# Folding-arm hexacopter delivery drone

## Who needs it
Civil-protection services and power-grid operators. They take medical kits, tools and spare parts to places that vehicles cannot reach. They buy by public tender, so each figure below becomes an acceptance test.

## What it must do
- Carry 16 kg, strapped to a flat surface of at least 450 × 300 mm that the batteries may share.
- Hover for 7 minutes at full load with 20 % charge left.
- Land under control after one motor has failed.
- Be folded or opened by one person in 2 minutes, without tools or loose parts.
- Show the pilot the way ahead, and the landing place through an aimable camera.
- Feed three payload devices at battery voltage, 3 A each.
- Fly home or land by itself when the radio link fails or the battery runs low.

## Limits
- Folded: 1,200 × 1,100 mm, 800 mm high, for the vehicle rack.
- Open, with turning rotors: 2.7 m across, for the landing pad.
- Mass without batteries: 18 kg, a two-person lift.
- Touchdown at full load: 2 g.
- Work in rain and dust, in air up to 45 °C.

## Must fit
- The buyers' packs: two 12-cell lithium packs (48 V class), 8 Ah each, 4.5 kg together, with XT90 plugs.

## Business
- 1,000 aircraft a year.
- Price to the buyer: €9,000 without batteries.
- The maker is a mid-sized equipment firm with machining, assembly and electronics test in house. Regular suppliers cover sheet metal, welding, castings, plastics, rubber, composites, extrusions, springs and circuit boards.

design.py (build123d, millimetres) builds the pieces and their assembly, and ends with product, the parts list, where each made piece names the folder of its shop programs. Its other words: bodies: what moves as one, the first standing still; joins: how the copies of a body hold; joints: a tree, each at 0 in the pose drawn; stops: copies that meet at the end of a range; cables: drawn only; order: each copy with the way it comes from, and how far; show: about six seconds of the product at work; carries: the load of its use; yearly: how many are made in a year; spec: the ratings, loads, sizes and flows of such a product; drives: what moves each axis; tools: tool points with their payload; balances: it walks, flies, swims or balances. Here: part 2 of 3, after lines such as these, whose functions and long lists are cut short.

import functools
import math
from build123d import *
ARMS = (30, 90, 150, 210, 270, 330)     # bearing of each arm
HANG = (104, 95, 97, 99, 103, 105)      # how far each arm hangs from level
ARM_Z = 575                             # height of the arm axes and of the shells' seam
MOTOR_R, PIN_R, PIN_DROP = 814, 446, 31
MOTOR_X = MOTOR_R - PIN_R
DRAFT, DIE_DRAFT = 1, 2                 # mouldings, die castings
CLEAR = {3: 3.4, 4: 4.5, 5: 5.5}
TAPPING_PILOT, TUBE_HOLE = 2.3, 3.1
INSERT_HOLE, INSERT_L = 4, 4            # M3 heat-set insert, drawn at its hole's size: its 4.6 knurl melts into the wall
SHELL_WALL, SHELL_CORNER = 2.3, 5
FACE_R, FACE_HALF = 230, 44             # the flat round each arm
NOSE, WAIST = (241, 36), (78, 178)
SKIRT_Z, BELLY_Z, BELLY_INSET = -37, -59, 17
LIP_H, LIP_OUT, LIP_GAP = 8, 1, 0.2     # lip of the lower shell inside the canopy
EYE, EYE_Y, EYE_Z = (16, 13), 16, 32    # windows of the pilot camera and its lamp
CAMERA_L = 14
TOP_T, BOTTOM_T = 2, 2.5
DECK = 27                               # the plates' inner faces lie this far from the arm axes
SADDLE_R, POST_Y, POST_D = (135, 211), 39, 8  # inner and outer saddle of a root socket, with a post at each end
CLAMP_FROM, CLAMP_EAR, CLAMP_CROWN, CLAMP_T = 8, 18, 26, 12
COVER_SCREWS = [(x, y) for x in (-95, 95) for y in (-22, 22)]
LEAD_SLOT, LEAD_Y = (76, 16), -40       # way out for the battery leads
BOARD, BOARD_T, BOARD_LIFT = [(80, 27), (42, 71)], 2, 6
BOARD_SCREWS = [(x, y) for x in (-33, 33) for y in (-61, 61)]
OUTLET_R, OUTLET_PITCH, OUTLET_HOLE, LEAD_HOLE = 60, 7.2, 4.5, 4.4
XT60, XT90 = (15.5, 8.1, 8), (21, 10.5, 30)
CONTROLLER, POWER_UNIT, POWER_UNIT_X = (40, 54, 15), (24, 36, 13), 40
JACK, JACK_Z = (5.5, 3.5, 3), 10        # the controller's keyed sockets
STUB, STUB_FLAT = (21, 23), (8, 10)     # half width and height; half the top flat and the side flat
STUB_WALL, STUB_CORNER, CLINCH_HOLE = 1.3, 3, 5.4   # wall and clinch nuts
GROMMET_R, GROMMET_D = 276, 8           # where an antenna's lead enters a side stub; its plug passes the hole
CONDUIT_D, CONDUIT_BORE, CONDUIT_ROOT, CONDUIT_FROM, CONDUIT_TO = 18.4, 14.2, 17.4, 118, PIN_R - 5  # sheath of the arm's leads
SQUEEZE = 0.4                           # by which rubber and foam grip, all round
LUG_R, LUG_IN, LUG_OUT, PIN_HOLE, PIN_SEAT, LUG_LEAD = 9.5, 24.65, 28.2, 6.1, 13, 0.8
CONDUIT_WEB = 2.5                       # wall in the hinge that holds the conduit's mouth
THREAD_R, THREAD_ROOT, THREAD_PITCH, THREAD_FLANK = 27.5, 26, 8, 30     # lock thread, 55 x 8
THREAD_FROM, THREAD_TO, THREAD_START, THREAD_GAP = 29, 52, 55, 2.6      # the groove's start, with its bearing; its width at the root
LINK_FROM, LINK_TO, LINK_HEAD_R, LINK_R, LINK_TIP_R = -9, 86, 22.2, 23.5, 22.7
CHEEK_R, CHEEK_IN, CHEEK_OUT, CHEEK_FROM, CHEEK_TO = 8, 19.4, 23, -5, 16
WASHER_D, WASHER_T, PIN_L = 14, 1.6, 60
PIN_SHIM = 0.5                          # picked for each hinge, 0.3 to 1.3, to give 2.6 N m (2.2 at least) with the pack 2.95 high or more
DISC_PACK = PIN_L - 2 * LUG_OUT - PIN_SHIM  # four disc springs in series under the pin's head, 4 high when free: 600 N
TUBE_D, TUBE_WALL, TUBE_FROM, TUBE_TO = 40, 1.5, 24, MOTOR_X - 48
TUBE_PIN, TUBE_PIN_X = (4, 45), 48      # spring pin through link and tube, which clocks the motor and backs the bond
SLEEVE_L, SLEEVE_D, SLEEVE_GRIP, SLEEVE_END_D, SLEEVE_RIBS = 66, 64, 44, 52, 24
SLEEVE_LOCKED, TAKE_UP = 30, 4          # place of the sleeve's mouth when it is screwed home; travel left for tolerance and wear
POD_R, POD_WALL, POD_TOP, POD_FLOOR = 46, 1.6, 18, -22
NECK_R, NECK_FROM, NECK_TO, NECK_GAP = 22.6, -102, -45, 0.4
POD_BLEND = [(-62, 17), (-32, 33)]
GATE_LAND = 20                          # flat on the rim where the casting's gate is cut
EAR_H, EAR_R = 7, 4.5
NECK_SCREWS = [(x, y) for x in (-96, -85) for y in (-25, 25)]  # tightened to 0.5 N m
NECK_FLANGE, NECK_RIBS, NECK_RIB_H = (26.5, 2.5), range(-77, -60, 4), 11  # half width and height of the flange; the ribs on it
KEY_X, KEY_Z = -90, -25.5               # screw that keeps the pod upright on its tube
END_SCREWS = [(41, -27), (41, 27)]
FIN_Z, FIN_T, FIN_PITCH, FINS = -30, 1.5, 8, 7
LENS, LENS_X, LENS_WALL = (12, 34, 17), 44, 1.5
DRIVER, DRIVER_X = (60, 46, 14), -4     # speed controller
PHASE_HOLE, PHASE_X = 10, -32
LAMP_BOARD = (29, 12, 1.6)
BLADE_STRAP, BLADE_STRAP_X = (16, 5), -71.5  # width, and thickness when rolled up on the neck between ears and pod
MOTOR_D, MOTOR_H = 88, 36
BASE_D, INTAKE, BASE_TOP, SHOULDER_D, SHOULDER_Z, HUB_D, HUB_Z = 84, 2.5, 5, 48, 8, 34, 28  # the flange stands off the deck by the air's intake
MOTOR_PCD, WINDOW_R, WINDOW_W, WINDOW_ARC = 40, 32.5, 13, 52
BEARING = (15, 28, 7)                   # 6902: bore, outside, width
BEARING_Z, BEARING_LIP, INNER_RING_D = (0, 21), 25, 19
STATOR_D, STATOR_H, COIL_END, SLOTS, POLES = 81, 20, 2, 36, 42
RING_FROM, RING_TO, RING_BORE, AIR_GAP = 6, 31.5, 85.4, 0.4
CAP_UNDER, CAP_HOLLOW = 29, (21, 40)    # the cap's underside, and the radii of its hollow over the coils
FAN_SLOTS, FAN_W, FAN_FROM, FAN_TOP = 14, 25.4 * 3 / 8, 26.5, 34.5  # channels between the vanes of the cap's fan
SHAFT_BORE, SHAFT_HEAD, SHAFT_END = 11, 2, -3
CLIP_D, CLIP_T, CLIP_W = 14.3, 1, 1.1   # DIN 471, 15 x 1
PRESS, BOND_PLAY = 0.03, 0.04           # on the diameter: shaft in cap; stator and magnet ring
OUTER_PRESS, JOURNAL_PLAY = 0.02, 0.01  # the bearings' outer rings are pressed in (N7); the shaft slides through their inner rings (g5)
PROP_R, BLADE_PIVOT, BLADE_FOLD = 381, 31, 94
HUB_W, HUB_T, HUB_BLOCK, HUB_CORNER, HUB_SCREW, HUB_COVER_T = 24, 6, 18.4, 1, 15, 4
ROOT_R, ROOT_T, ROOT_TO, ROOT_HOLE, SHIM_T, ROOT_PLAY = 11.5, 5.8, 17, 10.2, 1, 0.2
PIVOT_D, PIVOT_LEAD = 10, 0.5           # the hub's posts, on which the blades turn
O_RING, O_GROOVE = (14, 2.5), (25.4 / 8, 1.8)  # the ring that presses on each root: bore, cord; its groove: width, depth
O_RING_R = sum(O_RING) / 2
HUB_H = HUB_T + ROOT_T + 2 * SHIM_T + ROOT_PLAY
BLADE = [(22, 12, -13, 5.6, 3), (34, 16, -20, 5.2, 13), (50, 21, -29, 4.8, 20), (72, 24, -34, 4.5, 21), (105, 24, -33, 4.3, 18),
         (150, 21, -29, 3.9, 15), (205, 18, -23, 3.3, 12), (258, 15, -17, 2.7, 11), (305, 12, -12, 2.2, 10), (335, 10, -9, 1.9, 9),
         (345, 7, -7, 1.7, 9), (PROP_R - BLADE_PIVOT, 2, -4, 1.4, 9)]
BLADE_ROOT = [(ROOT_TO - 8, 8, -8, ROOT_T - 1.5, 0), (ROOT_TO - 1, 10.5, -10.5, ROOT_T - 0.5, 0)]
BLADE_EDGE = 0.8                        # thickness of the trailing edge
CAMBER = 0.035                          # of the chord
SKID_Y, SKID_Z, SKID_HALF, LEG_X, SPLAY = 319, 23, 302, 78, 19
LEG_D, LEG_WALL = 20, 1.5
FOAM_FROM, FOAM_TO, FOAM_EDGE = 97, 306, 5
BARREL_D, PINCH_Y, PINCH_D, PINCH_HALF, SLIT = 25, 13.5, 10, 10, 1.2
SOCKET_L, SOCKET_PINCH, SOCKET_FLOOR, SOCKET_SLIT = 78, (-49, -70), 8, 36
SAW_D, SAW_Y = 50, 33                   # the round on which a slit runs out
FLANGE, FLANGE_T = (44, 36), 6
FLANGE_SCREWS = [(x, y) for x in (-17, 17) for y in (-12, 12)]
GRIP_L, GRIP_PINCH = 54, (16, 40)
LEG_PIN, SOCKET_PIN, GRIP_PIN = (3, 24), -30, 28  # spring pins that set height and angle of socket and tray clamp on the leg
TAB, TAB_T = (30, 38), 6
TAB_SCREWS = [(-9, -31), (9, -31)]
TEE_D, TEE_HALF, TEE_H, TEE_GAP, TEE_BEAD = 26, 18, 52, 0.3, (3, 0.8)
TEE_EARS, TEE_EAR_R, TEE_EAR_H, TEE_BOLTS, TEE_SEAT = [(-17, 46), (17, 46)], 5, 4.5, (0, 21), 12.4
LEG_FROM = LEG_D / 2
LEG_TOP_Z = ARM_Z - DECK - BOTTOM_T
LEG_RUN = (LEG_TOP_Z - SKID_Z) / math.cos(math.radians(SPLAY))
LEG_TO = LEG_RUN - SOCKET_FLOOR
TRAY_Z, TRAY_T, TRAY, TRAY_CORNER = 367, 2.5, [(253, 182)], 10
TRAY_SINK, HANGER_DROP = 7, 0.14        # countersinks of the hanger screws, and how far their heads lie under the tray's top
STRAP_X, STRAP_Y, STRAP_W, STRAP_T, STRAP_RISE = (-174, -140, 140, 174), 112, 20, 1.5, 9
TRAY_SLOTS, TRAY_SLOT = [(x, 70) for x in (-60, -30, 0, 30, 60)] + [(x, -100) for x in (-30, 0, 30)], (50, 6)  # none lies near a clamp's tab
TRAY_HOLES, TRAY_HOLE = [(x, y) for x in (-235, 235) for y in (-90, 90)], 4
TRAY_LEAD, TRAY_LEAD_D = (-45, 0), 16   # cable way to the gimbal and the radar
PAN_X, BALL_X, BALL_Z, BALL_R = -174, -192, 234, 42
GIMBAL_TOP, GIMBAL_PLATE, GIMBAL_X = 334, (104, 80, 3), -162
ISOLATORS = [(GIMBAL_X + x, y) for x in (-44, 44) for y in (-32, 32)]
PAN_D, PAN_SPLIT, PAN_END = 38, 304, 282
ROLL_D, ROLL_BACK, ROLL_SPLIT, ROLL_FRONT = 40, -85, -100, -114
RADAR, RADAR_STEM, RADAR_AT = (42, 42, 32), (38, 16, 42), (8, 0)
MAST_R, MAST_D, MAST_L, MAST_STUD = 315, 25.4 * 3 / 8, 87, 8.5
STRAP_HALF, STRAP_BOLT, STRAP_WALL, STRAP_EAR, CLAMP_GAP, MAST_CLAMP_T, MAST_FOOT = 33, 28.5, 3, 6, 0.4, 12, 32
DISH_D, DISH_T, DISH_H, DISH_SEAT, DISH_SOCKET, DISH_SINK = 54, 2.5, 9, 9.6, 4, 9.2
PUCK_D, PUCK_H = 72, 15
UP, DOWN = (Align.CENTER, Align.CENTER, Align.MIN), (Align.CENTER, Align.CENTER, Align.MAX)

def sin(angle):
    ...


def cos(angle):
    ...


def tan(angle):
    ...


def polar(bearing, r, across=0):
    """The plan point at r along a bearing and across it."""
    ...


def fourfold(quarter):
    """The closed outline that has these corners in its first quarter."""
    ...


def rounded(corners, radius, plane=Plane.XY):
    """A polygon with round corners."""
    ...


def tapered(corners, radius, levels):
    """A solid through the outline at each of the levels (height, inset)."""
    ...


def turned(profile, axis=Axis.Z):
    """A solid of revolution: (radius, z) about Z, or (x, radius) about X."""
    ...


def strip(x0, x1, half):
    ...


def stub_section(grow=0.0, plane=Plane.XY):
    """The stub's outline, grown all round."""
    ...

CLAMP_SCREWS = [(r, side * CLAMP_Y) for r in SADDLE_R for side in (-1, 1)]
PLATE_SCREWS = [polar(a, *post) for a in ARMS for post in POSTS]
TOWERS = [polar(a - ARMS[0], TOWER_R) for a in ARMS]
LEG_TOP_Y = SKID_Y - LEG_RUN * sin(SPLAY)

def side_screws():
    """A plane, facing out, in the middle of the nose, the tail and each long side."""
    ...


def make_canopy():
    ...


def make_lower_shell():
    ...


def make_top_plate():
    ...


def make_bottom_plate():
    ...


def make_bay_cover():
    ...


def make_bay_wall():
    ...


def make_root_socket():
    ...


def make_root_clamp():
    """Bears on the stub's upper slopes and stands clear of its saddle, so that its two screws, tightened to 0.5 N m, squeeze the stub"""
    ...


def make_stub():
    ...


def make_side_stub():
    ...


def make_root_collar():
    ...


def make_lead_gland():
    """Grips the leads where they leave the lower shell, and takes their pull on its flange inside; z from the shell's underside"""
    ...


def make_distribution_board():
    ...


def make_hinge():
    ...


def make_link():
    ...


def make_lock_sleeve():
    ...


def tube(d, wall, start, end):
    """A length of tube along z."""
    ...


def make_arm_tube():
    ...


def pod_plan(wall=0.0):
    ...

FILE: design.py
def pod_half(height):
    """What the pod's two castings share, on the side of the parting that the height's sign gives."""
    way, tube_end = math.copysign(1, height), TUBE_TO - MOTOR_X
    with BuildPart() as half:
        add(turned([(NECK_FROM - 1, 0), (NECK_FROM - 1, NECK_R), (NECK_TO - 1.5, NECK_R), (NECK_TO, NECK_R - 1.5), (NECK_TO, 0)], Axis.X))
        extrude(strip(NECK_FROM, 0, 30), amount=30, dir=(0, 0, way), taper=DIE_DRAFT, mode=Mode.INTERSECT)
        extrude(pod_plan(), amount=abs(height), dir=(0, 0, way), taper=DIE_DRAFT)
        extrude(strip(-GATE_LAND / 2, GATE_LAND / 2, POD_R + 0.05), amount=2.4, dir=(0, 0, way), taper=DIE_DRAFT)
        with BuildSketch():  # ears
            with Locations(*[((NECK_SCREWS[0][0] + NECK_SCREWS[2][0]) / 2, 0)]):
                RectangleRounded(NECK_SCREWS[2][0] - NECK_SCREWS[0][0] + 2 * EAR_R, 2 * (NECK_SCREWS[1][1] + EAR_R), EAR_R)
            with Locations(*END_SCREWS):
                Circle(EAR_R + 0.5)
        extrude(amount=EAR_H, dir=(0, 0, way), taper=DIE_DRAFT)
        extrude(strip(NECK_SCREWS[2][0], POD_BLEND[1][0], NECK_FLANGE[0]), amount=NECK_FLANGE[1], dir=(0, 0, way), taper=DIE_DRAFT)
        for x in NECK_RIBS if way > 0 else ():
            for z, thick, reach in ((NECK_FLANGE[1], 1.9, NECK_FLANGE[0] - 0.3), (NECK_RIB_H, 1.3, NECK_R - 1)):
                with BuildSketch(Plane.XY.offset(z)):
                    add(strip(x - thick / 2, x + thick / 2, reach))
            loft()
        extrude(pod_plan(POD_WALL), amount=abs(height) - POD_WALL, dir=(0, 0, way), taper=DIE_DRAFT, mode=Mode.SUBTRACT)
        add(turned([(NECK_FROM - 2, 0), (NECK_FROM - 2, TUBE_D / 2), (tube_end, TUBE_D / 2), (tube_end + 1, TUBE_D / 2 - 4), (tube_end + 1, 0)], Axis.X), mode=Mode.SUBTRACT)
        with Locations((POD_BLEND[0][0] + 12, 0, 0)):  # the neck's halves stand apart, so that its screws squeeze the tube
            Box(60, 70, 2 * NECK_GAP, align=(Align.MAX, Align.CENTER, Align.CENTER), mode=Mode.SUBTRACT)
    return half.part


@functools.cache
def pod_top_casting():
    with BuildPart() as top:
        add(pod_half(POD_TOP))
        with Locations((0, 0, POD_TOP - 1)):  # pad for the motor's screws
            Cone(MOTOR_PCD / 2 + 4, MOTOR_PCD / 2 + 5, 2, align=DOWN)
        with Locations((0, 0, POD_TOP)):
            Cone(BEARING_LIP / 2 + 0.3, BEARING_LIP / 2, 4, align=DOWN, mode=Mode.SUBTRACT)
        with Locations((PHASE_X, 0, POD_TOP)):
            Cone(PHASE_HOLE / 2 + 0.3, PHASE_HOLE / 2, 4, align=DOWN, mode=Mode.SUBTRACT)
    return top.part


MOTOR_SCREWS = [polar(a, MOTOR_PCD / 2) for a in (45, 135, 225, 315)]


def make_pod_top():
    with BuildPart() as top:
        add(pod_top_casting())
        with Locations(*NECK_SCREWS, *END_SCREWS):
            Cylinder(3 / 2, EAR_H + 1, align=UP, mode=Mode.SUBTRACT)
        with Locations(*MOTOR_SCREWS):
            Cylinder(CLEAR[4] / 2, POD_TOP, align=UP, mode=Mode.SUBTRACT)
    return top.part


def lamp_notch(grow=0.0):
    """The window for the lamp's lens in the pod's end."""
    with BuildPart() as cutter:
        extrude(strip(LENS_X - 10, LENS_X + 20, LENS[1] / 2 + grow), amount=LENS[2] + grow, dir=(0, 0, -1), taper=DIE_DRAFT)
    return cutter.part


@functools.cache
def pod_base_casting():
    with BuildPart() as base:
        add(pod_half(POD_FLOOR))
        for k in range(FINS):
            y = (k - FINS // 2) * FIN_PITCH
            reach = math.sqrt((POD_R - 3) ** 2 - y ** 2)
            start = -reach - (17 if abs(y) < 12 else 4 if abs(y) < 20 else 0)
            for z, thick, cut in ((POD_FLOOR + 0.5, FIN_T + 0.7, 0), (FIN_Z, FIN_T, 1)):
                with BuildSketch(Plane.XY.offset(z)):
                    with Locations((start + 18 * cut, y)):
                        Rectangle(reach - start - 21 * cut, thick, align=(Align.MIN, Align.CENTER))
            loft(ruled=True)
        with Locations((KEY_X, 0, KEY_Z)):
            Cone(3.5, 3.7, -KEY_Z - NECK_R + 1, align=UP)
        add(lamp_notch(), mode=Mode.SUBTRACT)
    return base.part


def make_pod_base():
    with BuildPart() as base:
        add(pod_base_casting())
        with Locations(*NECK_SCREWS, *END_SCREWS):
            Cylinder(CLEAR[3] / 2, EAR_H + 1, align=DOWN, mode=Mode.SUBTRACT)
        with Locations((KEY_X, 0, KEY_Z)):
            Cylinder(3 / 2, 8, align=UP, mode=Mode.SUBTRACT)
    return base.part


def lens_cup(wall=0.0):
    """The lens along z from its rim, or so far inside it."""
    half, lean = LENS[1] / 2 - wall, LENS[2] * tan(DIE_DRAFT)
    corners = [(-half, -wall), (lean - half, wall - LENS[2]), (half - lean, wall - LENS[2]), (half, -wall)]
    return tapered(corners, 2 - wall, [(0, 0), (LENS[0] + 4 - wall, 0.3)])


def make_lamp_lens():
    with BuildPart() as lens:
        add(lens_cup())
        add(lens_cup(LENS_WALL), mode=Mode.SUBTRACT)
        with BuildSketch(Plane.XY.offset(LENS[0] + 3)):  # ribs under the lamp board
            with Locations((0, -LENS[2] / 2)), GridLocations(LAMP_BOARD[0] - 1.6, 4, 2, 3):
                Rectangle(4.6, 1.5)
        extrude(amount=LAMP_BOARD[2] - LENS[0] - 1, taper=0.6)
    return lens.part


def make_lamp_board():
    with BuildPart() as board:
        Box(*LAMP_BOARD, align=UP)
    return board.part


# ---------------------------------------------------------------- Motor and propeller

BASE_FOOT = [(SHOULDER_D / 2 - 0.3, 0), (SHOULDER_D / 2, 0.3), (SHOULDER_D / 2, INTAKE), (BASE_D / 2 - 0.5, INTAKE), (BASE_D / 2, INTAKE + 0.5)]
BASE_PROFILE = [(BASE_D / 2, BASE_TOP), (SHOULDER_D / 2, BASE_TOP), (SHOULDER_D / 2, SHOULDER_Z),
                ((HUB_D - BOND_PLAY) / 2, SHOULDER_Z), ((HUB_D - BOND_PLAY) / 2, HUB_Z - 0.6), (HUB_D / 2 - 0.6, HUB_Z)]
BEARING_SEAT = (BEARING[1] - OUTER_PRESS) / 2
LOWER_SEAT = [(BEARING_SEAT + 0.4, 0), (BEARING_SEAT, 0.4), (BEARING_SEAT, BEARING[2]), (BEARING_LIP / 2, BEARING[2])]
UPPER_SEAT = [(r, HUB_Z - z) for r, z in LOWER_SEAT]


def make_motor_base():
    """Each bearing is pressed from its own end against the shoulder between them."""
    with BuildPart() as base:
        add(turned([*BASE_FOOT, *BASE_PROFILE, *UPPER_SEAT, *reversed(LOWER_SEAT)]))
        with BuildSketch():  # the cooling air rises through these windows, and the phase leads through one of them
            for a in (0, 90, 180, 270):
                with BuildLine(mode=Mode.PRIVATE):
                    arc = CenterArc((0, 0), WINDOW_R, a - WINDOW_ARC / 2, WINDOW_ARC)
                SlotArc(arc, WINDOW_W)
        extrude(amount=BASE_TOP, mode=Mode.SUBTRACT)
        with Locations(*MOTOR_SCREWS):
            Cylinder(4 / 2, SHOULDER_Z, align=UP, mode=Mode.SUBTRACT)
    return base.part


CAP_PROFILE = [(RING_BORE / 2 - 0.3, CAP_UNDER), ((RING_BORE - BOND_PLAY) / 2, CAP_UNDER + 0.3), ((RING_BORE - BOND_PLAY) / 2, RING_TO),
               (MOTOR_D / 2, RING_TO), (MOTOR_D / 2, MOTOR_H - 0.5), (MOTOR_D / 2 - 0.5, MOTOR_H)]


def make_rotor_cap():
    """Closed on top against rain; beneath, it is a centrifugal fan that draws air up through the windings and throws it out at the rim."""
    bore = BEARING[0] / 2
    with BuildPart() as cap:
        add(turned([(bore, CAP_UNDER), *CAP_PROFILE, (bore + 0.5, MOTOR_H), (bore, MOTOR_H - 0.5)]))
        with BuildSketch(Plane.XY.offset(CAP_UNDER)):
            Circle(CAP_HOLLOW[1])
            Circle(CAP_HOLLOW[0], mode=Mode.SUBTRACT)
        extrude(amount=RING_TO - CAP_UNDER, mode=Mode.SUBTRACT)
        with BuildSketch(Plane.XY.offset(CAP_UNDER)):
            with PolarLocations((FAN_FROM + MOTOR_D / 2) / 2, FAN_SLOTS):
                SlotCenterToCenter(MOTOR_D / 2 - FAN_FROM, FAN_W)
        extrude(amount=FAN_TOP - CAP_UNDER, mode=Mode.SUBTRACT)
        with Locations((0, -HUB_SCREW), (0, HUB_SCREW)):
            Cylinder(4 / 2, 2 * MOTOR_H, mode=Mode.SUBTRACT)
    return cap.part


JOURNAL, SHAFT_SEAT, HEAD_R = (BEARING[0] - JOURNAL_PLAY) / 2, (BEARING[0] + PRESS) / 2, INNER_RING_D / 2 - 0.05
SHAFT_PROFILE = [(JOURNAL - 0.5, SHAFT_END), (JOURNAL, SHAFT_END + 0.5), (JOURNAL, CAP_UNDER), (SHAFT_SEAT, CAP_UNDER + 0.5),
                 (SHAFT_SEAT, MOTOR_H), (HEAD_R, MOTOR_H), (HEAD_R, MOTOR_H + SHAFT_HEAD - 0.5), (HEAD_R - 0.5, MOTOR_H + SHAFT_HEAD)]


def make_motor_shaft():
    with BuildPart() as shaft:
        add(turned([(SHAFT_BORE / 2, SHAFT_END), *SHAFT_PROFILE, (SHAFT_BORE / 2, MOTOR_H + SHAFT_HEAD)]))
        add(turned([(CLIP_D / 2, -CLIP_W), (9, -CLIP_W), (9, 0), (CLIP_D / 2, 0)]), mode=Mode.SUBTRACT)
    return shaft.part


def hub_plan():
    with BuildSketch() as plan:
        SlotCenterToCenter(2 * BLADE_PIVOT, HUB_W, rotation=90)
    return plan.sketch


def hub_block():
    with BuildSketch() as plan:
        RectangleRounded(HUB_W, 2 * HUB_BLOCK, HUB_CORNER)
    return plan.sketch


def make_blade_hub():
    with BuildPart() as hub:
        extrude(hub_plan(), amount=HUB_T)
        extrude(hub_block(), amount=HUB_H)
        Cylinder(INNER_RING_D / 2, HUB_H, align=UP, mode=Mode.SUBTRACT)  # pilot on the shaft's head
        with Locations((0, -HUB_SCREW), (0, HUB_SCREW)):
            Cylinder(CLEAR[4] / 2, HUB_H, align=UP, mode=Mode.SUBTRACT)
        with Locations((0, -BLADE_PIVOT), (0, BLADE_PIVOT)):  # the posts take the blades' pull; their bolts only draw the cover down on them
            add(turned([(0, 0), (PIVOT_D / 2, 0), (PIVOT_D / 2, HUB_H - PIVOT_LEAD), (PIVOT_D / 2 - PIVOT_LEAD, HUB_H), (0, HUB_H)]))
            Cylinder(5 / 2, HUB_H, align=UP, mode=Mode.SUBTRACT)
    return hub.part


def make_hub_cover():
    with BuildPart() as cover:
        with BuildSketch():
            add(hub_plan())
            with Locations((0, -HUB_SCREW), (0, HUB_SCREW)):
                Circle(CLEAR[4] / 2, mode=Mode.SUBTRACT)
            with Locations((0, -BLADE_PIVOT), (0, BLADE_PIVOT)):
                Circle(CLEAR[5] / 2, mode=Mode.SUBTRACT)
        extrude(amount=HUB_COVER_T)
        chamfer(cover.faces().sort_by(Axis.Z)[-1].outer_wire().edges(), 1)
        with BuildSketch():
            with Locations((0, -BLADE_PIVOT), (0, BLADE_PIVOT)):
                Circle(O_RING_R + O_GROOVE[0] / 2)
                Circle(O_RING_R - O_GROOVE[0] / 2, mode=Mode.SUBTRACT)
        extrude(amount=O_GROOVE[1], mode=Mode.SUBTRACT)
    return cover.part


def mean_line(row, hand, along):
    """The point (y, z) of a section's mean line at that share of the chord from the nose; the camber fades out toward the flat root."""
    _, lead, trail, _, pitch = row
    chord = lead + (trail - lead) * along
    arch = 4 * along * (1 - along) * CAMBER * (lead - trail) * min(pitch / 9, 1)
    return Vector(hand * chord * cos(pitch), chord * sin(pitch) + arch)


def blade_section(row, hand):
    """A cambered aerofoil with a round nose and a blunt trailing edge."""
    x, thick, nose = row[0], row[3], mean_line(row, hand, 0)
    shape = [(0.04, 0.5), (0.15, 0.87), (0.35, 1), (0.65, 0.75), (1, 0)]
    sides = [[mean_line(row, hand, along) + Vector(0, share * (BLADE_EDGE + full * (thick - BLADE_EDGE))) for along, full in shape] for share in (0.5, -0.5)]
    with BuildSketch(Plane.YZ.offset(x)) as section:
        with BuildLine():
            Spline(*reversed(sides[0]), nose, *sides[1])
            Line(sides[1][-1], sides[0][-1])
        make_face()
    return section.sketch


@functools.cache
def blade(hand):
    with BuildPart() as part:
        loft([blade_section(row, hand) for row in BLADE_ROOT + BLADE])
        with BuildSketch() as root:
            Circle(ROOT_R)
            Rectangle(ROOT_TO, 2 * ROOT_R, align=(Align.MIN, Align.CENTER))
        extrude(root.sketch, amount=ROOT_T / 2, both=True)
        Cylinder(ROOT_HOLE / 2, ROOT_T, mode=Mode.SUBTRACT)
    return part.part


def make_blade_ccw():
    return blade(1)


def make_blade_cw():
    return mirror(blade(1), Plane.XZ)


# ---------------------------------------------------------------- Landing gear, tray and masts

LEG_WAY = Plane((0, 0, 0), x_dir=(1, 0, 0), z_dir=(0, -sin(SPLAY), cos(SPLAY)))  # z up the leg, y outward
TRAY_RUN = (TRAY_Z - SKID_Z) / cos(SPLAY)
TRAY_LEG_Y = SKID_Y - TRAY_RUN * sin(SPLAY)
TRAY_SCREWS = [(sx * LEG_X + x, sy * (TRAY_LEG_Y + y)) for sy in (-1, 1) for sx in (-1, 1) for x, y in TAB_SCREWS]
LEG_PINS = (TRAY_RUN + GRIP_PIN, LEG_RUN + SOCKET_PIN)
RADAR_SCREWS = [(RADAR_AT[0] + x, RADAR_AT[1]) for x in (-14, 14)]


def pinch_barrel(start, end, bosses):
    """A barrel along the leg with its two pinch bosses, as cast."""
    with BuildPart() as barrel:
        with Locations(LEG_WAY.offset(start)):
            Cylinder(BARREL_D / 2, end - start, align=UP)
        for along in bosses:
            for side in (-1, 1):
                with Locations(LEG_WAY.location * Pos(0, PINCH_Y, along) * Rot(0, side * 90, 0)):
                    Cone(PINCH_D / 2, PINCH_D / 2 - PINCH_HALF * tan(DIE_DRAFT), PINCH_HALF, align=UP)
    return barrel.part


def leg_core(mouth, floor):
    """A cored bore along the leg, under size, that narrows from its mouth."""
    r, lead_in = LEG_D / 2 - 0.4, math.copysign(1.5, floor - mouth)
    return LEG_WAY.location * turned([(0, mouth), (r + 1, mouth), (r, mouth + lead_in), (r - abs(mouth - floor) * tan(1.3), floor), (0, floor)])


def pinch_cuts(start, end, slit_to, bosses, pin):
    """The drilled bore, the slit, the pin's hole, and for each screw a clearance hole on +x and a tapped one on -x."""
    with BuildPart() as cutters:
        with Locations(LEG_WAY.offset(start - 10)):
            Cylinder(LEG_D / 2, end - start + 10, align=UP)
            Box(SLIT, PINCH_Y + PINCH_D, slit_to - start + 10, align=(Align.CENTER, Align.MIN, Align.MIN))
        with Locations(LEG_WAY.location * Pos(0, SAW_Y, slit_to)):  # the slit runs out on the saw's round
            Cylinder(SAW_D / 2, SLIT, rotation=(0, 90, 0))
        with Locations(LEG_WAY.offset(pin)):
            Cylinder(LEG_PIN[0] / 2, BARREL_D + 1, rotation=(0, 90, 0))
        for along in bosses:
            for side, d in ((-1, 4), (1, CLEAR[4])):
                with Locations(LEG_WAY.location * Pos(0, PINCH_Y, along) * Rot(0, side * 90, 0)):
                    Cylinder(d / 2, PINCH_HALF + 1, align=UP)
    return cutters.part


def wedge_plate(corners, thick, way):
    """A plate that lies on z = 0 and stands out that way; its free face slopes from x = 0, for draft."""
    half = max(x for x, _ in corners) + 1
    with BuildPart() as plate:
        add(tapered(corners, 4, [(0, 0), (way * thick, -thick * tan(3))]))
        with BuildSketch(Plane.XZ):
            Polygon((-half, 0), (-half, way * (thick - half * tan(DIE_DRAFT))), (0, way * thick), (half, way * (thick - half * tan(DIE_DRAFT))), (half, 0), align=None)
        extrude(amount=60, both=True, mode=Mode.INTERSECT)
    return plate.part


@functools.cache
def leg_socket_casting():
    x, y, crown = FLANGE[0] / 2, FLANGE[1] / 2, FLANGE[0] / 2 * tan(DIE_DRAFT)
    with BuildPart() as socket:
        add(pinch_barrel(-SOCKET_L, 6, SOCKET_PINCH))
        split(bisect_by=Plane.XY, keep=Keep.BOTTOM)
        add(wedge_plate([(x, y), (0, y + crown), (-x, y), (-x, -y), (0, -y - crown), (x, -y)], FLANGE_T, -1))
        add(leg_core(-SOCKET_L, 1.2 - SOCKET_FLOOR), mode=Mode.SUBTRACT)
        Cone(6, 8, 3, align=DOWN, mode=Mode.SUBTRACT)
    return socket.part


def make_leg_socket():
    with BuildPart() as socket:
        add(leg_socket_casting())
        add(pinch_cuts(-SOCKET_L, -SOCKET_FLOOR, SOCKET_SLIT - SOCKET_L, SOCKET_PINCH, SOCKET_PIN), mode=Mode.SUBTRACT)
        with Locations(*FLANGE_SCREWS):
            Cylinder(4 / 2, FLANGE_T + 1, align=DOWN, mode=Mode.SUBTRACT)
    return socket.part


@functools.cache
def tray_clamp_casting():
    with BuildPart() as clamp:
        add(pinch_barrel(-6, GRIP_L, GRIP_PINCH))
        split(bisect_by=Plane.XY, keep=Keep.TOP)
        add(wedge_plate([(-TAB[0] / 2, -TAB[1]), (0, -TAB[1] - TAB[0] / 2 * tan(DIE_DRAFT)), (TAB[0] / 2, -TAB[1]), (TAB[0] / 2, -16), (9, -5), (-9, -5), (-TAB[0] / 2, -16)], TAB_T, 1))
        add(leg_core(-6, GRIP_L / 2), mode=Mode.SUBTRACT)
        add(leg_core(GRIP_L, GRIP_L / 2), mode=Mode.SUBTRACT)
    return clamp.part


def make_tray_clamp():
    with BuildPart() as clamp:
        add(tray_clamp_casting())
        add(pinch_cuts(0, GRIP_L + 1, GRIP_L + 1, GRIP_PINCH, GRIP_PIN), mode=Mode.SUBTRACT)
        with Locations(*TAB_SCREWS):
            Cylinder(4 / 2, TAB_T + 1, align=UP, mode=Mode.SUBTRACT)
    return clamp.part


def make_leg():
    with BuildPart() as leg:
        add(tube(LEG_D, LEG_WALL, LEG_FROM, LEG_TO))
        with Locations((0, 0, TEE_BOLTS[1])):
            Cylinder(TUBE_HOLE / 2, 2 * LEG_D, rotation=(90, 0, 0), mode=Mode.SUBTRACT)
        with Locations(*[(0, 0, z) for z in LEG_PINS]):
            Cylinder(LEG_PIN[0] / 2, 2 * LEG_D, rotation=(0, 90, 0), mode=Mode.SUBTRACT)
    return leg.part


def make_skid():
    with BuildPart() as skid:
        add(tube(LEG_D, LEG_WALL, -SKID_HALF, SKID_HALF))
        with Locations((0, 0, -LEG_X), (0, 0, LEG_X)):
            Cylinder(TUBE_HOLE / 2, 2 * LEG_D, rotation=(90, 0, 0), mode=Mode.SUBTRACT)
    return skid.part


def make_tee_half():
    """The skid runs along x and the leg along y; the other half meets it on z = 0."""
    r, (wide, proud) = TEE_D / 2, TEE_BEAD
    end = [(TEE_HALF - wide - proud, r), (TEE_HALF - wide, r + proud), (TEE_HALF + 1, r + proud), (TEE_HALF + 1, 0)]
    with BuildPart() as tee:
        add(turned([*end, *((-x, y) for x, y in reversed(end))], Axis.X))
        Cylinder(r - 0.2, TEE_H + 1, rotation=(-90, 0, 0), align=UP)
        add(tapered([(-TEE_HALF, -r - 2), (TEE_HALF, -r - 2), (TEE_HALF, TEE_H), (-TEE_HALF, TEE_H)], 1, [(TEE_GAP, 0), (r + 1, r * tan(DRAFT))]), mode=Mode.INTERSECT)
        with BuildSketch(Plane.XY.offset(TEE_GAP)):
            with Locations((0, TEE_EARS[0][1])):
                SlotCenterToCenter(2 * TEE_EARS[1][0], 2 * TEE_EAR_R)
        extrude(amount=TEE_EAR_H - TEE_GAP, taper=DRAFT)
        with Locations(*[(0, y, TEE_SEAT) for y in TEE_BOLTS]):
            Cone(4.5, 4.2, 3, align=DOWN)
            Cone(4.2, 4.4, 1, align=UP, mode=Mode.SUBTRACT)
        Cylinder(LEG_D / 2, 2 * TEE_H, rotation=(0, 90, 0), mode=Mode.SUBTRACT)
        with Locations((0, LEG_FROM / 2, 0)):
            Cylinder(LEG_D / 2, 2 * TEE_H, rotation=(-90, 0, 0), align=UP, mode=Mode.SUBTRACT)
        with Locations(*TEE_EARS, *[(0, y) for y in TEE_BOLTS]):
            Cylinder(CLEAR[3] / 2, 40, mode=Mode.SUBTRACT)
    return tee.part


def make_skid_foam():
    with BuildPart() as foam:
        Cylinder(SKID_Z, FOAM_TO - FOAM_FROM, align=UP)
        fillet(foam.edges().filter_by(GeomType.CIRCLE), FOAM_EDGE)
        Cylinder(LEG_D / 2 - SQUEEZE, FOAM_TO - FOAM_FROM, align=UP, mode=Mode.SUBTRACT)
    return foam.part


def make_skid_plug():
    bore, head = LEG_D / 2 - LEG_WALL, LEG_D / 2 - SQUEEZE
    return turned([(0, 3.5), (head - 1.5, 3.5), (head, 2), (head, 0), (bore + SQUEEZE, 0), (bore + SQUEEZE, -10), (bore - 0.7, -12), (bore - 2.5, -12), (bore - 3, 0), (0, 0)])


def make_tray():
    with BuildPart() as tray:
        with BuildSketch():
            add(rounded(fourfold(TRAY), TRAY_CORNER))
            with Locations(*[(x, side * STRAP_Y) for x in STRAP_X for side in (-1, 1)]):
                SlotOverall(STRAP_W + 8, TRAY_SLOT[1], mode=Mode.SUBTRACT)
            with Locations(*TRAY_SLOTS):
                SlotOverall(*TRAY_SLOT, rotation=90, mode=Mode.SUBTRACT)
            with Locations(TRAY_LEAD):
                Circle(TRAY_LEAD_D / 2, mode=Mode.SUBTRACT)
            with Locations(*TRAY_HOLES):
                Circle(TRAY_HOLE / 2, mode=Mode.SUBTRACT)
            with Locations(*TRAY_SCREWS):
                Circle(CLEAR[4] / 2, mode=Mode.SUBTRACT)
            with Locations(*ISOLATORS, *RADAR_SCREWS):
                Circle(CLEAR[3] / 2, mode=Mode.SUBTRACT)
        extrude(amount=TRAY_T)
        with Locations(*[(x, y, TRAY_T) for x, y in ISOLATORS + RADAR_SCREWS]):  # sunk heads, so that the load lies flat
            Cone(CLEAR[3] / 2, TRAY_SINK / 2, (TRAY_SINK - CLEAR[3]) / 2, align=DOWN, mode=Mode.SUBTRACT)
    return tray.part


def make_mast_clamp():
    """Half of a band round the stub, which runs along z; the mast screws into its crown on +y."""
    with BuildPart() as clamp:
        with BuildSketch() as outline:
            corners = [(STRAP_HALF, CLAMP_GAP), (STRAP_HALF, STRAP_EAR), (STUB[0] + STRAP_WALL, STRAP_EAR), (STUB[0] + STRAP_WALL, STUB_FLAT[1] + 1.5), (7, MAST_FOOT - 3.5), (7, MAST_FOOT)]
            Polygon(*corners, *((-x, y) for x, y in reversed(corners)), align=None)
            fillet([v for v in outline.vertices() if (abs(round(v.X)), round(v.Y, 1)) in (corners[2], corners[3], corners[4])], 2.5)
            add(stub_section(-PRESS), mode=Mode.SUBTRACT)  # the seat is a little tight on the stub
        extrude(amount=MAST_CLAMP_T / 2, both=True)
        for x, d in ((-STRAP_BOLT, 3), (0, 6), (STRAP_BOLT, CLEAR[3])):
            with Locations((x, 0)):
                Cylinder(d / 2, 2 * MAST_FOOT, rotation=(90, 0, 0), mode=Mode.SUBTRACT)
    return clamp.part


MAST_RELIEF, MAST_TAP, MAST_DRILL = (4.6, 2), 10, 13


def make_mast():
    r, (neck, wide) = MAST_D / 2, MAST_RELIEF
    return turned([(0, -MAST_STUD), (2.3, -MAST_STUD), (3, 0.7 - MAST_STUD), (3, -wide), (neck / 2, -wide), (neck / 2, 0), (r, 0), (r, MAST_L),
                   (2, MAST_L), (2, MAST_L - MAST_TAP), (1.65, MAST_L - MAST_TAP), (1.65, MAST_L - MAST_DRILL + 1), (0, MAST_L - MAST_DRILL)])


DISH_PROFILE = [(7.5, 0), (14, DISH_H - DISH_T), (DISH_D / 2, DISH_H - DISH_T), (DISH_D / 2, DISH_H)]


def make_mast_plate():
    seat = DISH_SEAT / 2
    return turned([(seat, 0), *DISH_PROFILE, (DISH_SINK / 2, DISH_H), (CLEAR[4] / 2, DISH_H - (DISH_SINK - CLEAR[4]) / 2), (CLEAR[4] / 2, DISH_SOCKET), (seat, DISH_SOCKET)])


# ---------------------------------------------------------------- Bought parts

def socket_screw(profile, key, deep):
    """A screw of that profile with a hexagon socket in its head."""
    with BuildPart() as screw:
        add(turned(profile))
        with BuildSketch(Plane.XY.offset(profile[-1][1])):
            RegularPolygon(key / 2, 6, major_radius=False)
        extrude(amount=-deep, mode=Mode.SUBTRACT)
    return screw.part


def shank(d, length):
    return [(0, -length), (d * 0.39, -length), (d / 2, d * 0.11 - length), (d / 2, 0)]


def cap_screw(d, length):
    head, key = {3: (5.5, 2.5), 4: (7, 3)}[d]
    return socket_screw([*shank(d, length), (head / 2, 0), (head / 2, d * 0.9), (head * 0.45, d), (0, d)], key, d * 0.55)


def button_screw(d, length):
    head, high, key = {3: (5.7, 1.65, 2), 4: (7.6, 2.2, 2.5), 5: (9.5, 2.75, 3)}[d]
    return socket_screw([*shank(d, length), (head / 2, 0), (head / 2, high * 0.15), (head * 0.42, high * 0.55), (head * 0.22, high), (0, high)], key, high * 0.6)


def countersunk_screw(d, length):
    return socket_screw([*shank(d, length)[:3], (d / 2, -0.62 * d), (1.12 * d, 0), (0, 0)], {3: 2, 4: 2.5}[d], 0.375 * d)


def tapping_screw(length):
    with BuildPart() as screw:
        add(turned([(0, -length), (0.3, -length), (1.45, 2.3 - length), (1.45, 0), (2.75, 0), (2.75, 1.3), (1.8, 2.4), (0, 2.4)]))
        with Locations(Pos(0, 0, 2.4), Pos(0, 0, 2.4) * Rot(0, 0, 90)):
            Box(2.8, 0.7, 1.3, align=DOWN, mode=Mode.SUBTRACT)
    return screw.part


def ring(bore, outside, high, z=0.0):
    return turned([(bore / 2, z), (outside / 2, z), (outside / 2, z + high), (bore / 2, z + high)])


def lock_nut(d):
    flats, hexagon, high = {3: (5.5, 2.4, 4), 5: (8, 4.7, 6.2)}[d]
    with BuildPart() as nut:
        with BuildSketch():
            RegularPolygon(flats / 2, 6, major_radius=False)
        extrude(amount=hexagon)
        with Locations((0, 0, hexagon)):
            Cone(flats * 0.47, flats * 0.4, high - hexagon, align=UP)
        Cylinder(d / 2, high, align=UP, mode=Mode.SUBTRACT)
    return nut.part


def make_clinch_nut():
    return turned([(2, -0.9), (CLINCH_HOLE / 2, -0.9), (CLINCH_HOLE / 2, 0), (3.95, 0), (3.95, 2), (2, 2)])


def shoulder_screw(shoulder, thread, head):
    """A 6 mm shoulder with an M5 thread beyond it."""
    tip = -shoulder - thread
    return socket_screw([(0, tip), (2.5, tip), (2.5, -shoulder), (3, -shoulder), (3, 0), (5, 0), (5, head - 0.8), (4.2, head), (0, head)], 3, min(head, 2.5))


def spring_pin(d, length):
    """ISO 8752, as it sits in its hole; z from its middle."""
    r, end = (d + PRESS) / 2, length / 2
    return turned([(0.3 * d, -end), (r - 0.3, -end), (r, 0.7 - end), (r, end - 0.7), (r - 0.3, end), (0.3 * d, end)])


def make_conduit():
    """Slit along its length, so that it closes round the leads; the hinge's web lies in its last groove. x from the pin."""
    r, root, bore, start, end = CONDUIT_D / 2, CONDUIT_ROOT / 2 - 0.1, CONDUIT_BORE / 2, CONDUIT_FROM - PIN_R, CONDUIT_TO - PIN_R
    groove = (LINK_FROM - CONDUIT_WEB, LINK_FROM + 0.2)
    with BuildPart() as conduit:
        add(turned([(start, bore), (start, r), (groove[0], r), (groove[0], root), (groove[1], root), (groove[1], r), (end - 2, r), (end, root), (end, bore)], Axis.X))
        Box(2 * PIN_R, 1, CONDUIT_D, align=UP, mode=Mode.SUBTRACT)
    return conduit.part


def make_board_spacer():
    with BuildPart() as spacer:
        with BuildSketch():
            RegularPolygon(5 / 2, 6, major_radius=False)
        extrude(amount=BOARD_LIFT)
        Cylinder(3 / 2, 8, align=DOWN)
        with Locations((0, 0, BOARD_LIFT)):
            Cylinder(3 / 2, 5, align=DOWN, mode=Mode.SUBTRACT)
    return spacer.part


def make_circlip():
    with BuildPart() as clip:
        with BuildSketch():
            with Locations((0.4, 0)):
                Circle(CLIP_D / 2 + 1.8)
            with Locations((-8.9, -2.4), (-8.9, 2.4)):
                Circle(1.8)
                Circle(0.8, mode=Mode.SUBTRACT)
            Circle(CLIP_D / 2, mode=Mode.SUBTRACT)
            Rectangle(12, 1.4, align=(Align.MAX, Align.CENTER), mode=Mode.SUBTRACT)
        extrude(amount=-CLIP_T)
    return clip.part


def make_stator():
    r = STATOR_D / 2
    with BuildPart() as stator:
        with BuildSketch(Plane.XY.offset(SHOULDER_Z)):
            Circle(28.5)
            Circle(HUB_D / 2, mode=Mode.SUBTRACT)
            with PolarLocations(r - 0.1, SLOTS):  # pole shoes
                Rectangle(2, 5.6, align=(Align.MAX, Align.CENTER))
        extrude(amount=STATOR_H)
        with BuildSketch(Plane.XY.offset(SHOULDER_Z - COIL_END)):  # coils
            with PolarLocations(r - 2.1, SLOTS):
                Rectangle(10.4, 4.4, align=(Align.MAX, Align.CENTER))
        extrude(amount=STATOR_H + 2 * COIL_END)
    return stator.part


def make_magnet_ring():
    with BuildPart() as rotor:
        add(ring(RING_BORE, MOTOR_D, RING_TO - RING_FROM, RING_FROM))
        with BuildSketch(Plane.XY.offset(SHOULDER_Z)):
            with PolarLocations(STATOR_D / 2 + AIR_GAP, POLES):
                Rectangle(2.2, 4.8, align=(Align.MIN, Align.CENTER))
        extrude(amount=STATOR_H)
    return rotor.part


def case(size, corner=2, edge=0.8):
    """A bought unit's case, standing on z = 0."""
    with BuildPart() as unit:
        with BuildSketch():
            RectangleRounded(size[0], size[1], corner)
        extrude(amount=size[2])
        chamfer(unit.faces().sort_by(Axis.Z)[-1].edges(), edge)
    return unit.part


def jack(bearing, across):
    """A socket in the controller's side that faces that bearing; z looks out of it."""
    half = CONTROLLER[bearing // 90 % 2] / 2
    return Rot(0, 0, bearing) * Pos(half, across, JACK_Z) * Plane.YZ.location


ARM_JACKS = [jack(bearing, across) for bearing in (90, 270) for across in (-14, 0, 14)]
JACKS = {"antenna 1": jack(90, -7), "antenna 2": jack(270, -7), "12 V": jack(90, 7), "radio": jack(270, 7),
         "camera": jack(180, -8), "gimbal": jack(180, 0), "radar": jack(180, 8), "5 V": jack(0, 0)}


def make_flight_controller():
    with BuildPart() as unit:
        add(case(CONTROLLER))
        with Locations(*ARM_JACKS, *JACKS.values()):
            Box(*JACK, align=DOWN, mode=Mode.SUBTRACT)
    return unit.part


ARM_PLUG_L = 14


def power_plug(size, deep=6):
    """An XT plug along z: the two bevels key it, and two contacts lie in its mouth."""
    wide, thick, long = size
    with BuildPart() as plug:
        with BuildSketch() as outline:
            Rectangle(wide, thick)
            chamfer(outline.vertices().group_by(Axis.X)[-1], thick * 0.3)
        extrude(amount=long)
        if deep:
            with GridLocations(wide * 0.47, 0, 2, 1):
                Cylinder(thick * 0.27, deep, align=UP, mode=Mode.SUBTRACT)
    return plug.part

def make_arm_socket():
    with BuildPart() as socket:
        add(power_plug(XT60, 0))
        with Locations((0, 0, XT60[2])):
            Box(XT60[0] - 4, XT60[1] - 2.4, XT60[2] - 1, align=UP)
        with Locations((0, 0, -3)), GridLocations(OUTLET_PITCH, 0, 2, 1):  # solder pins
            Cylinder(OUTLET_HOLE / 2 - 0.1, 4, align=UP)
    return socket.part


def make_arm_plug():
    with BuildPart() as plug:
        with Locations(Pos(0, 0, ARM_PLUG_L) * Rot(180, 0, 0)):
            add(power_plug((*XT60[:2], ARM_PLUG_L), 4))
        Box(XT60[0] - 4 - PRESS, XT60[1] - 2.4 - PRESS, XT60[2], align=UP, mode=Mode.SUBTRACT)
    return plug.part


def make_pilot_camera():
    """Camera and lamp in one case; z looks out of the nose."""
    with BuildPart() as unit:
        Box(2 * EYE_Y + EYE[0] + 6, EYE[1] + 5, CAMERA_L, align=DOWN)
        with Locations((0, 0, -CAMERA_L)):  # keyed socket
            Box(*JACK, align=UP, mode=Mode.SUBTRACT)
        with BuildSketch():
            with GridLocations(2 * EYE_Y, 0, 2, 1):
                RectangleRounded(EYE[0] - 0.6, EYE[1] - 0.6, 2)
        extrude(amount=SHELL_WALL)
        with Locations((EYE_Y, 0, SHELL_WALL)):
            Cone(4, 5, 1.5, align=DOWN, mode=Mode.SUBTRACT)
    return unit.part


def make_antenna_puck():
    r = PUCK_D / 2
    with BuildPart() as puck:
        add(turned([(0, 0), (r - 6, 0), (r, 5), (r, 8), (r - 5, PUCK_H - 1.5), (r - 18, PUCK_H), (0, PUCK_H)]))
        with Locations((2 - r, 0, 7)):  # the lead's sleeve
            Cone(4, 3, 8, rotation=(0, -90, 0), align=UP)
    return puck.part


def make_grommet(bore, hole, wall):
    """Slit, so that it goes round a lead that is already in its hole; z from the face of the wall that it lines."""
    r, neck = bore / 2, hole / 2
    with BuildPart() as grommet:
        add(turned([(r, 1.5), (neck + 1.5, 1.5), (neck + 1.5, 0), (neck, 0), (neck, -wall), (neck + 1, -wall), (neck, -wall - 1.5), (r, -wall - 1.5)]))
        Box(hole, 0.3, 4 * wall + 4, align=(Align.MIN, Align.CENTER, Align.CENTER), mode=Mode.SUBTRACT)
    return grommet.part


RADIO, RADIO_FROM, AERIAL_L = (26, 16, 50), -78, 220
SMA_D, SMA_L, SMA_PITCH = 6.35, 6, 25.4 / 36
RADIO_Y = PINCH_Y + PINCH_D / 2


def make_radio():
    """z runs up the leg, y outward."""
    with BuildPart() as radio:
        with Locations((0, RADIO_Y + RADIO[1] / 2, 0)):
            add(case(RADIO, 3))
            Cylinder(SMA_D / 2, SMA_L + 2, align=UP, mode=Mode.SUBTRACT)  # SMA socket
    return radio.part


def make_aerial():
    return turned([(0, SMA_L), (SMA_D / 2, SMA_L), (SMA_D / 2, 0), (6, 0), (6, -60), (5, -64), (4.5, -140), (2.8, 3 - AERIAL_L), (0, -AERIAL_L)])


def make_cable_tie():
    r, half, out = BARREL_D / 2, RADIO[0] / 2, RADIO_Y + RADIO[1]
    with BuildPart() as tie:
        with BuildSketch():
            for more, mode in ((1, Mode.ADD), (0, Mode.SUBTRACT)):
                with BuildLine():
                    ThreePointArc((-r - more, 0), (0, -r - more), (r + more, 0))
                    Polyline((r + more, 0), (half + more, RADIO_Y), (half + more, out + more), (-half - more, out + more), (-half - more, RADIO_Y), (-r - more, 0))
                make_face(mode=mode)
        extrude(amount=2, both=True)
    return tie.part


def make_battery_strap():
    """A slack loop through two slots; z from the tray's top."""
    end = STRAP_Y - TRAY_SLOT[1] / 2
    with BuildPart() as strap:
        with BuildSketch(Plane.YZ):
            for more, mode in ((STRAP_T, Mode.ADD), (0, Mode.SUBTRACT)):
                with BuildLine():
                    ThreePointArc((-end - more, more), (0, STRAP_RISE + more), (end + more, more))
                    Polyline((end + more, more), (end + more, -TRAY_T - more), (-end - more, -TRAY_T - more), (-end - more, more))
                make_face(mode=mode)
        extrude(amount=STRAP_W / 2, both=True)
    return strap.part


def make_blade_strap():
    """Rolled up round the pod's neck, as in flight; for carrying it ties the folded blades to the arm. x from the motor's axis."""
    wide, thick = BLADE_STRAP
    apart = 2 * (NECK_FLANGE[0] + 0.6 - NECK_R)
    with BuildPart() as strap:
        with BuildSketch(Plane.YZ.offset(BLADE_STRAP_X)):
            SlotCenterToCenter(apart, 2 * (NECK_R + thick))
            SlotCenterToCenter(apart, 2 * NECK_R, mode=Mode.SUBTRACT)
        extrude(amount=wide / 2, both=True)
    return strap.part


ISOLATOR_L = TRAY_Z - TRAY_T - GIMBAL_TOP


def make_isolator():
    top = ISOLATOR_L
    return turned([(0, 8), (1.5, 8), (1.5, 0), (6, 0), (6, 2), (7, 6), (4.5, top / 2), (7, top - 6), (6, top - 2), (6, top), (1.5, top), (1.5, top - 8), (0, top - 8)])


def make_radar():
    with BuildPart() as radar:
        Box(*RADAR_STEM, align=DOWN)
        with Locations(Pos(0, 0, -RADAR_STEM[2]) * Rot(180, 0, 0)):
            add(case(RADAR, 4, 3))
        with Locations(*[(x - RADAR_AT[0], y - RADAR_AT[1]) for x, y in RADAR_SCREWS]):
            Cylinder(3 / 2, 8, align=DOWN, mode=Mode.SUBTRACT)
    return radar.part


def make_gimbal_base():
    with BuildPart() as base:
        with Locations((GIMBAL_X, 0, GIMBAL_TOP - GIMBAL_PLATE[2])):
            add(case(GIMBAL_PLATE, 8, 0.3))
        with Locations((PAN_X, 0, PAN_SPLIT)):
            Cylinder(PAN_D / 2, GIMBAL_TOP - PAN_SPLIT - 1, align=UP)
            with Locations((0, 0, 19)):
                Cylinder(PAN_D / 2 + 7, 9, align=UP)
        with Locations(*[(x, y, GIMBAL_TOP) for x, y in ISOLATORS]):
            Cylinder(CLEAR[3] / 2, 5, align=DOWN, mode=Mode.SUBTRACT)
    return base.part


def make_gimbal_arm():
    """The pan motor's rotor, the arm that slopes back from it, and the roll motor's stator."""
    with BuildPart() as arm:
        with Locations((PAN_X, 0, PAN_END)):
            Cylinder(PAN_D / 2, PAN_SPLIT - PAN_END - 0.3, align=UP)
        with BuildSketch(Plane.XZ):
            Polygon((PAN_X + 12, PAN_SPLIT - 4), (PAN_X + 22, PAN_SPLIT - 5), (ROLL_BACK - 3, BALL_Z + 25), (ROLL_BACK - 3, BALL_Z), (ROLL_SPLIT + 1, BALL_Z), (ROLL_SPLIT + 1, BALL_Z + 24), (PAN_X + 12, PAN_SPLIT - 11), align=None)
        extrude(amount=9, both=True)
        with Locations((ROLL_SPLIT, 0, BALL_Z)):
            Cylinder(ROLL_D / 2, ROLL_BACK - ROLL_SPLIT, rotation=(0, 90, 0), align=UP)
    return arm.part


BALL_FLAT, YOKE_T = 35, 11


def make_gimbal_yoke():
    """The roll motor's rotor, and the fork with the tilt motor and its far bearing."""
    inner, outer, back = BALL_FLAT + 0.3, BALL_FLAT + YOKE_T, ROLL_FRONT
    with BuildPart() as yoke:
        with BuildSketch(Plane.XY.offset(BALL_Z - 14)):
            half = [(back, 18), (back - 34, outer), (BALL_X, outer), (BALL_X, inner), (back - 38, inner), (back - 14, 14)]
            Polygon(*half, *((x, -y) for x, y in reversed(half)), align=None)
        extrude(amount=24)
        for side in (-1, 1):
            with Locations(Plane((BALL_X, side * inner, BALL_Z), z_dir=(0, side, 0))):
                Cone(21, 19, YOKE_T + 2, align=UP)
        with Locations((back - 2, 0, BALL_Z)):
            Cylinder(ROLL_D / 2, ROLL_SPLIT - back + 1.7, rotation=(0, 90, 0), align=UP)
    return yoke.part


def make_gimbal_camera():
    with BuildPart() as ball:
        with Locations((BALL_X, 0, BALL_Z)):
            Sphere(BALL_R)
            Box(2 * BALL_R - 5, 2 * BALL_FLAT, 2 * BALL_R + 2, align=(Align.CENTER, Align.CENTER, Align.CENTER), mode=Mode.INTERSECT)
        with Locations((BALL_X - BALL_R + 7, 0, BALL_Z)):  # lens
            Cone(8, 12, 5, rotation=(0, -90, 0), align=UP, mode=Mode.SUBTRACT)
    return ball.part


# ---------------------------------------------------------------- Places

BODY = Pos(0, 0, ARM_Z)
FLIP, ALONG_X, ACROSS = Rot(180, 0, 0), Rot(0, 90, 0), Plane.YZ.location
ROOTS = [BODY * Rot(0, 0, a) for a in ARMS]
SIDE_ARMS = (1, 4)
HINGES = [root * Pos(PIN_R, 0, 0) for root in ROOTS]
PINS = [hinge * Pos(0, 0, -PIN_DROP) for hinge in HINGES]
LINKS = [pin * Rot(0, hang, 0) * Pos(0, 0, PIN_DROP) for pin, hang in zip(PINS, HANG)]
SLEEVE_PARKED = MOTOR_X + NECK_FROM - SLEEVE_L
SLEEVE_TURN = (SLEEVE_PARKED - SLEEVE_LOCKED) * 360 / THREAD_PITCH
SLEEVE_PHASE = THREAD_START + (SLEEVE_PARKED - THREAD_FROM - 0.2) * 360 / THREAD_PITCH
PODS = [link * Pos(MOTOR_X, 0, 0) for link in LINKS]
LAMPS = [pod * Pos(LENS_X - 4, 0, 0) * ACROSS for pod in PODS]
MOTORS = [pod * Pos(0, 0, POD_TOP) for pod in PODS]
HUBS = [motor * Pos(0, 0, MOTOR_H) for motor in MOTORS]
PIVOTS = [hub * Pos(0, side * BLADE_PIVOT, HUB_T) for hub in HUBS for side in (-1, 1)]
BLADES = [pivot * Pos(0, 0, SHIM_T + ROOT_T / 2) * Rot(0, 0, (k % 2 * 2 - 1) * (90 + BLADE_FOLD)) for k, pivot in enumerate(PIVOTS)]
SPIN = (1, -1, 1, -1, 1, -1)            # 1: anticlockwise from above
MASTS = [ROOTS[k] * Pos(MAST_R, 0, 0) for k in SIDE_ARMS]
MAST_CLAMPS = [mast * ACROSS * Rot(0, 0, turn) for mast in MASTS for turn in (0, 180)]
DISHES = [mast * Pos(0, 0, MAST_FOOT + MAST_L - DISH_SOCKET) for mast in MASTS]
PUCKS = [Pos(dish.position) * Pos(0, 0, DISH_H) for dish in DISHES]  # both leads leave toward the nose
BOARD_TOP = BOARD_LIFT + BOARD_T - DECK
OUTLETS = [root * Pos(OUTLET_R, 0, BOARD_TOP) * Rot(0, 0, 90) for root in ROOTS]
NOSE_PLANE = BODY * Pos(SHELL_WALL + EYE_Z * tan(DRAFT) - NOSE[0], 0, EYE_Z) * Rot(0, DRAFT, 0) * Plane(origin=(0, 0, 0), x_dir=(0, -1, 0), z_dir=(-1, 0, 0)).location
SIDES = [Rot(0, 0, 180), Rot(0, 0, 0)]
STATIONS = [side * Pos(x, 0, 0) for side in SIDES for x in (-LEG_X, LEG_X)]
LEGS = [station * Pos(0, SKID_Y, SKID_Z) * LEG_WAY.location for station in STATIONS]
SOCKETS = [station * Pos(0, LEG_TOP_Y, LEG_TOP_Z) for station in STATIONS]
TRAY_CLAMPS = [station * Pos(0, TRAY_LEG_Y, TRAY_Z) for station in STATIONS]
PINCHES = [place * LEG_WAY.location * Pos(PINCH_HALF, PINCH_Y, along) * ALONG_X for places, bosses in ((SOCKETS, SOCKET_PINCH), (TRAY_CLAMPS, GRIP_PINCH)) for place in places for along in bosses]
TEES = [leg * Rot(0, 0, turn) * Rot(90, 0, 0) for leg in LEGS for turn in (0, 180)]
SKIDS = [side * Pos(0, SKID_Y, SKID_Z) * LEG_WAY.location * ALONG_X for side in SIDES]
SKID_ENDS = [skid * turn for skid in SKIDS for turn in (Rot(0, 0, 0), FLIP)]
RADIO_AT = LEGS[0] * Pos(0, 0, LEG_RUN + RADIO_FROM)
ON_EDGE = Rot(-90, 0, 0) * Rot(0, 0, -90)
BATTERY_PLUGS = [Pos(x, y, TRAY_Z + XT90[0] / 2) * Rot(0, 0, -20) * ON_EDGE for x, y in ((-80, -50), (-46, -58))]
LOAD_PLUG = (*XT60[:2], 16)
LOAD_PLUGS = [Pos(x, y, TRAY_Z + XT60[0] / 2) * Rot(0, 0, turn) * ON_EDGE for x, y, turn in ((0, -86, 0), (24, -108, 20), (120, -96, 60))]
WASHER_Y = (CHEEK_OUT + LUG_IN - WASHER_T) / 2
PIN_THREAD = 9.5

if __name__ == "__main__":
    root_socket, root_clamp, stub, side_stub, collar = make_root_socket(), make_root_clamp(), make_stub(), make_side_stub(), make_root_collar()
    hinge, link, sleeve, arm_tube = make_hinge(), make_link(), make_lock_sleeve(), make_arm_tube()
    pod_top, pod_base, lens, lamp_board = make_pod_top(), make_pod_base(), make_lamp_lens(), make_lamp_board()
    motor_base, rotor_cap, shaft = make_motor_base(), make_rotor_cap(), make_motor_shaft()
    hub, hub_cover, blade_ccw, blade_cw = make_blade_hub(), make_hub_cover(), make_blade_ccw(), make_blade_cw()
    leg_socket, tray_clamp, leg, skid, tee = make_leg_socket(), make_tray_clamp(), make_leg(), make_skid(), make_tee_half()
    foam, skid_plug, mast_clamp, mast, mast_plate = make_skid_foam(), make_skid_plug(), make_mast_clamp(), make_mast(), make_mast_plate()
    stator, magnet_ring, circlip, driver = make_stator(), make_magnet_ring(), make_circlip(), case(DRIVER)
    hinge_pin, washer, pin_shim, disc_pack, nut_washer = shoulder_screw(PIN_L, PIN_THREAD, 4.5), ring(6.2, WASHER_D, WASHER_T), ring(6.1, 12.5, PIN_SHIM), ring(6.2, 12.5, DISC_PACK), ring(5.3, 10, 1)
    inner_ring, outer_ring, wave_washer = ring(BEARING[0], 19.2, BEARING[2]), ring(19.6, BEARING[1], BEARING[2]), ring(15.2, INNER_RING_D, CAP_UNDER - HUB_Z)
    shim, o_ring, board_spacer, insert = ring(ROOT_HOLE, 22, SHIM_T), Torus(O_RING_R, O_RING[1] / 2), make_board_spacer(), ring(3, INSERT_HOLE, INSERT_L, -INSERT_L)
    tube_pin, leg_pin, conduit, phase_grommet = spring_pin(*TUBE_PIN), spring_pin(*LEG_PIN), make_conduit(), make_grommet(7, PHASE_HOLE, POD_WALL)
    arm_socket, arm_plug, xt90, load_plug = make_arm_socket(), make_arm_plug(), power_plug(XT90, 12), power_plug(LOAD_PLUG)
    puck, grommet, tie, strap, isolator = make_antenna_puck(), make_grommet(4, GROMMET_D, STUB_WALL), make_cable_tie(), make_battery_strap(), make_isolator()
    cap = {size: cap_screw(*size) for size in ((3, 12), (3, 14), (3, 20), (3, 30), (4, 10), (4, 20))}
    button = {size: button_screw(*size) for size in ((3, 6), (3, 8), (4, 8), (4, 10), (4, 25), (5, 12))}
    tapping = {length: tapping_screw(length) for length in (9.5, 13)}
    nut = {d: lock_nut(d) for d in (3, 5)}
    dish_screw, hanger_screw, clinch_nut, blade_strap = countersunk_screw(4, 12), countersunk_screw(3, 8), make_clinch_nut(), make_blade_strap()
    under_plate, under_tray = -DECK - BOTTOM_T, TRAY_Z - TRAY_T

    assembly = Compound(children=[
        BODY * Pos(0, 0, under_plate) * make_bottom_plate(),  # Bottom plate-1
        BODY * Pos(0, 0, DECK) * make_top_plate(),  # Top plate-1
        BODY * Pos(0, 0, DECK) * make_bay_cover(),  # Bay cover-1
        BODY * Pos(0, 0, -DECK) * make_bay_wall(),  # Bay wall-1
        BODY * make_canopy(),  # Canopy-1
        BODY * make_lower_shell(),  # Lower shell-1
        BODY * Pos(0, LEAD_Y, BELLY_Z) * make_lead_gland(),  # Lead gland-1
        *[root * root_socket for root in ROOTS],  # Root socket
        *[root * Pos(r, 0, 0) * root_clamp for root in ROOTS for r in SADDLE_R],  # Root clamp
        *[root * Pos(x, y, CLAMP_EAR) * cap[3, 20] for root in ROOTS for x, y in CLAMP_SCREWS],  # Clamp screw
        *[BODY * Pos(x, y, DECK + TOP_T) * cap[4, 10] for x, y in PLATE_SCREWS],  # Top screw
        *[BODY * Pos(x, y, under_plate) * FLIP * button[4, 10] for x, y in PLATE_SCREWS],  # Floor screw
        *[BODY * Pos(x, y, under_plate - 2) * FLIP * tapping[13] for x, y in TOWERS],  # Shell screw
        *[BODY * side.location * Pos(0, 0, -LIP_OUT - 0.1) * insert for side in side_screws()],  # Shell insert
        *[BODY * side.location * Pos(0, 0, -0.03) * button[3, 6] for side in side_screws()],  # Canopy screw
        *[BODY * Pos(x, y, DECK + TOP_T) * tapping[9.5] for x, y in COVER_SCREWS],  # Cover screw
        BODY * Pos(0, 0, BOARD_LIFT - DECK) * make_distribution_board(),  # Distribution board-1
        *[BODY * Pos(x, y, -DECK) * board_spacer for x, y in BOARD_SCREWS],  # Board spacer
        *[BODY * Pos(x, y, BOARD_TOP) * button[3, 6] for x, y in BOARD_SCREWS],  # Board screw
        *[BODY * Pos(x, y, under_plate) * FLIP * nut[3] for x, y in BOARD_SCREWS],  # Board nut
        BODY * Pos(0, 0, BOARD_TOP) * make_flight_controller(),  # Flight controller-1
        BODY * Pos(POWER_UNIT_X, 0, BOARD_TOP) * case(POWER_UNIT),  # Power unit-1
        *[place * arm_socket for place in OUTLETS],  # Arm socket
        *[place * Pos(0, 0, XT60[2]) * arm_plug for place in OUTLETS],  # Arm plug
        NOSE_PLANE * make_pilot_camera(),  # Pilot camera-1
        *[place * stub for k, place in enumerate(HINGES) if k not in SIDE_ARMS],  # Stub
        *[HINGES[k] * side_stub for k in SIDE_ARMS],  # Side stub
        *[root * Pos(FACE_R, 0, 0) * collar for root in ROOTS],  # Root collar
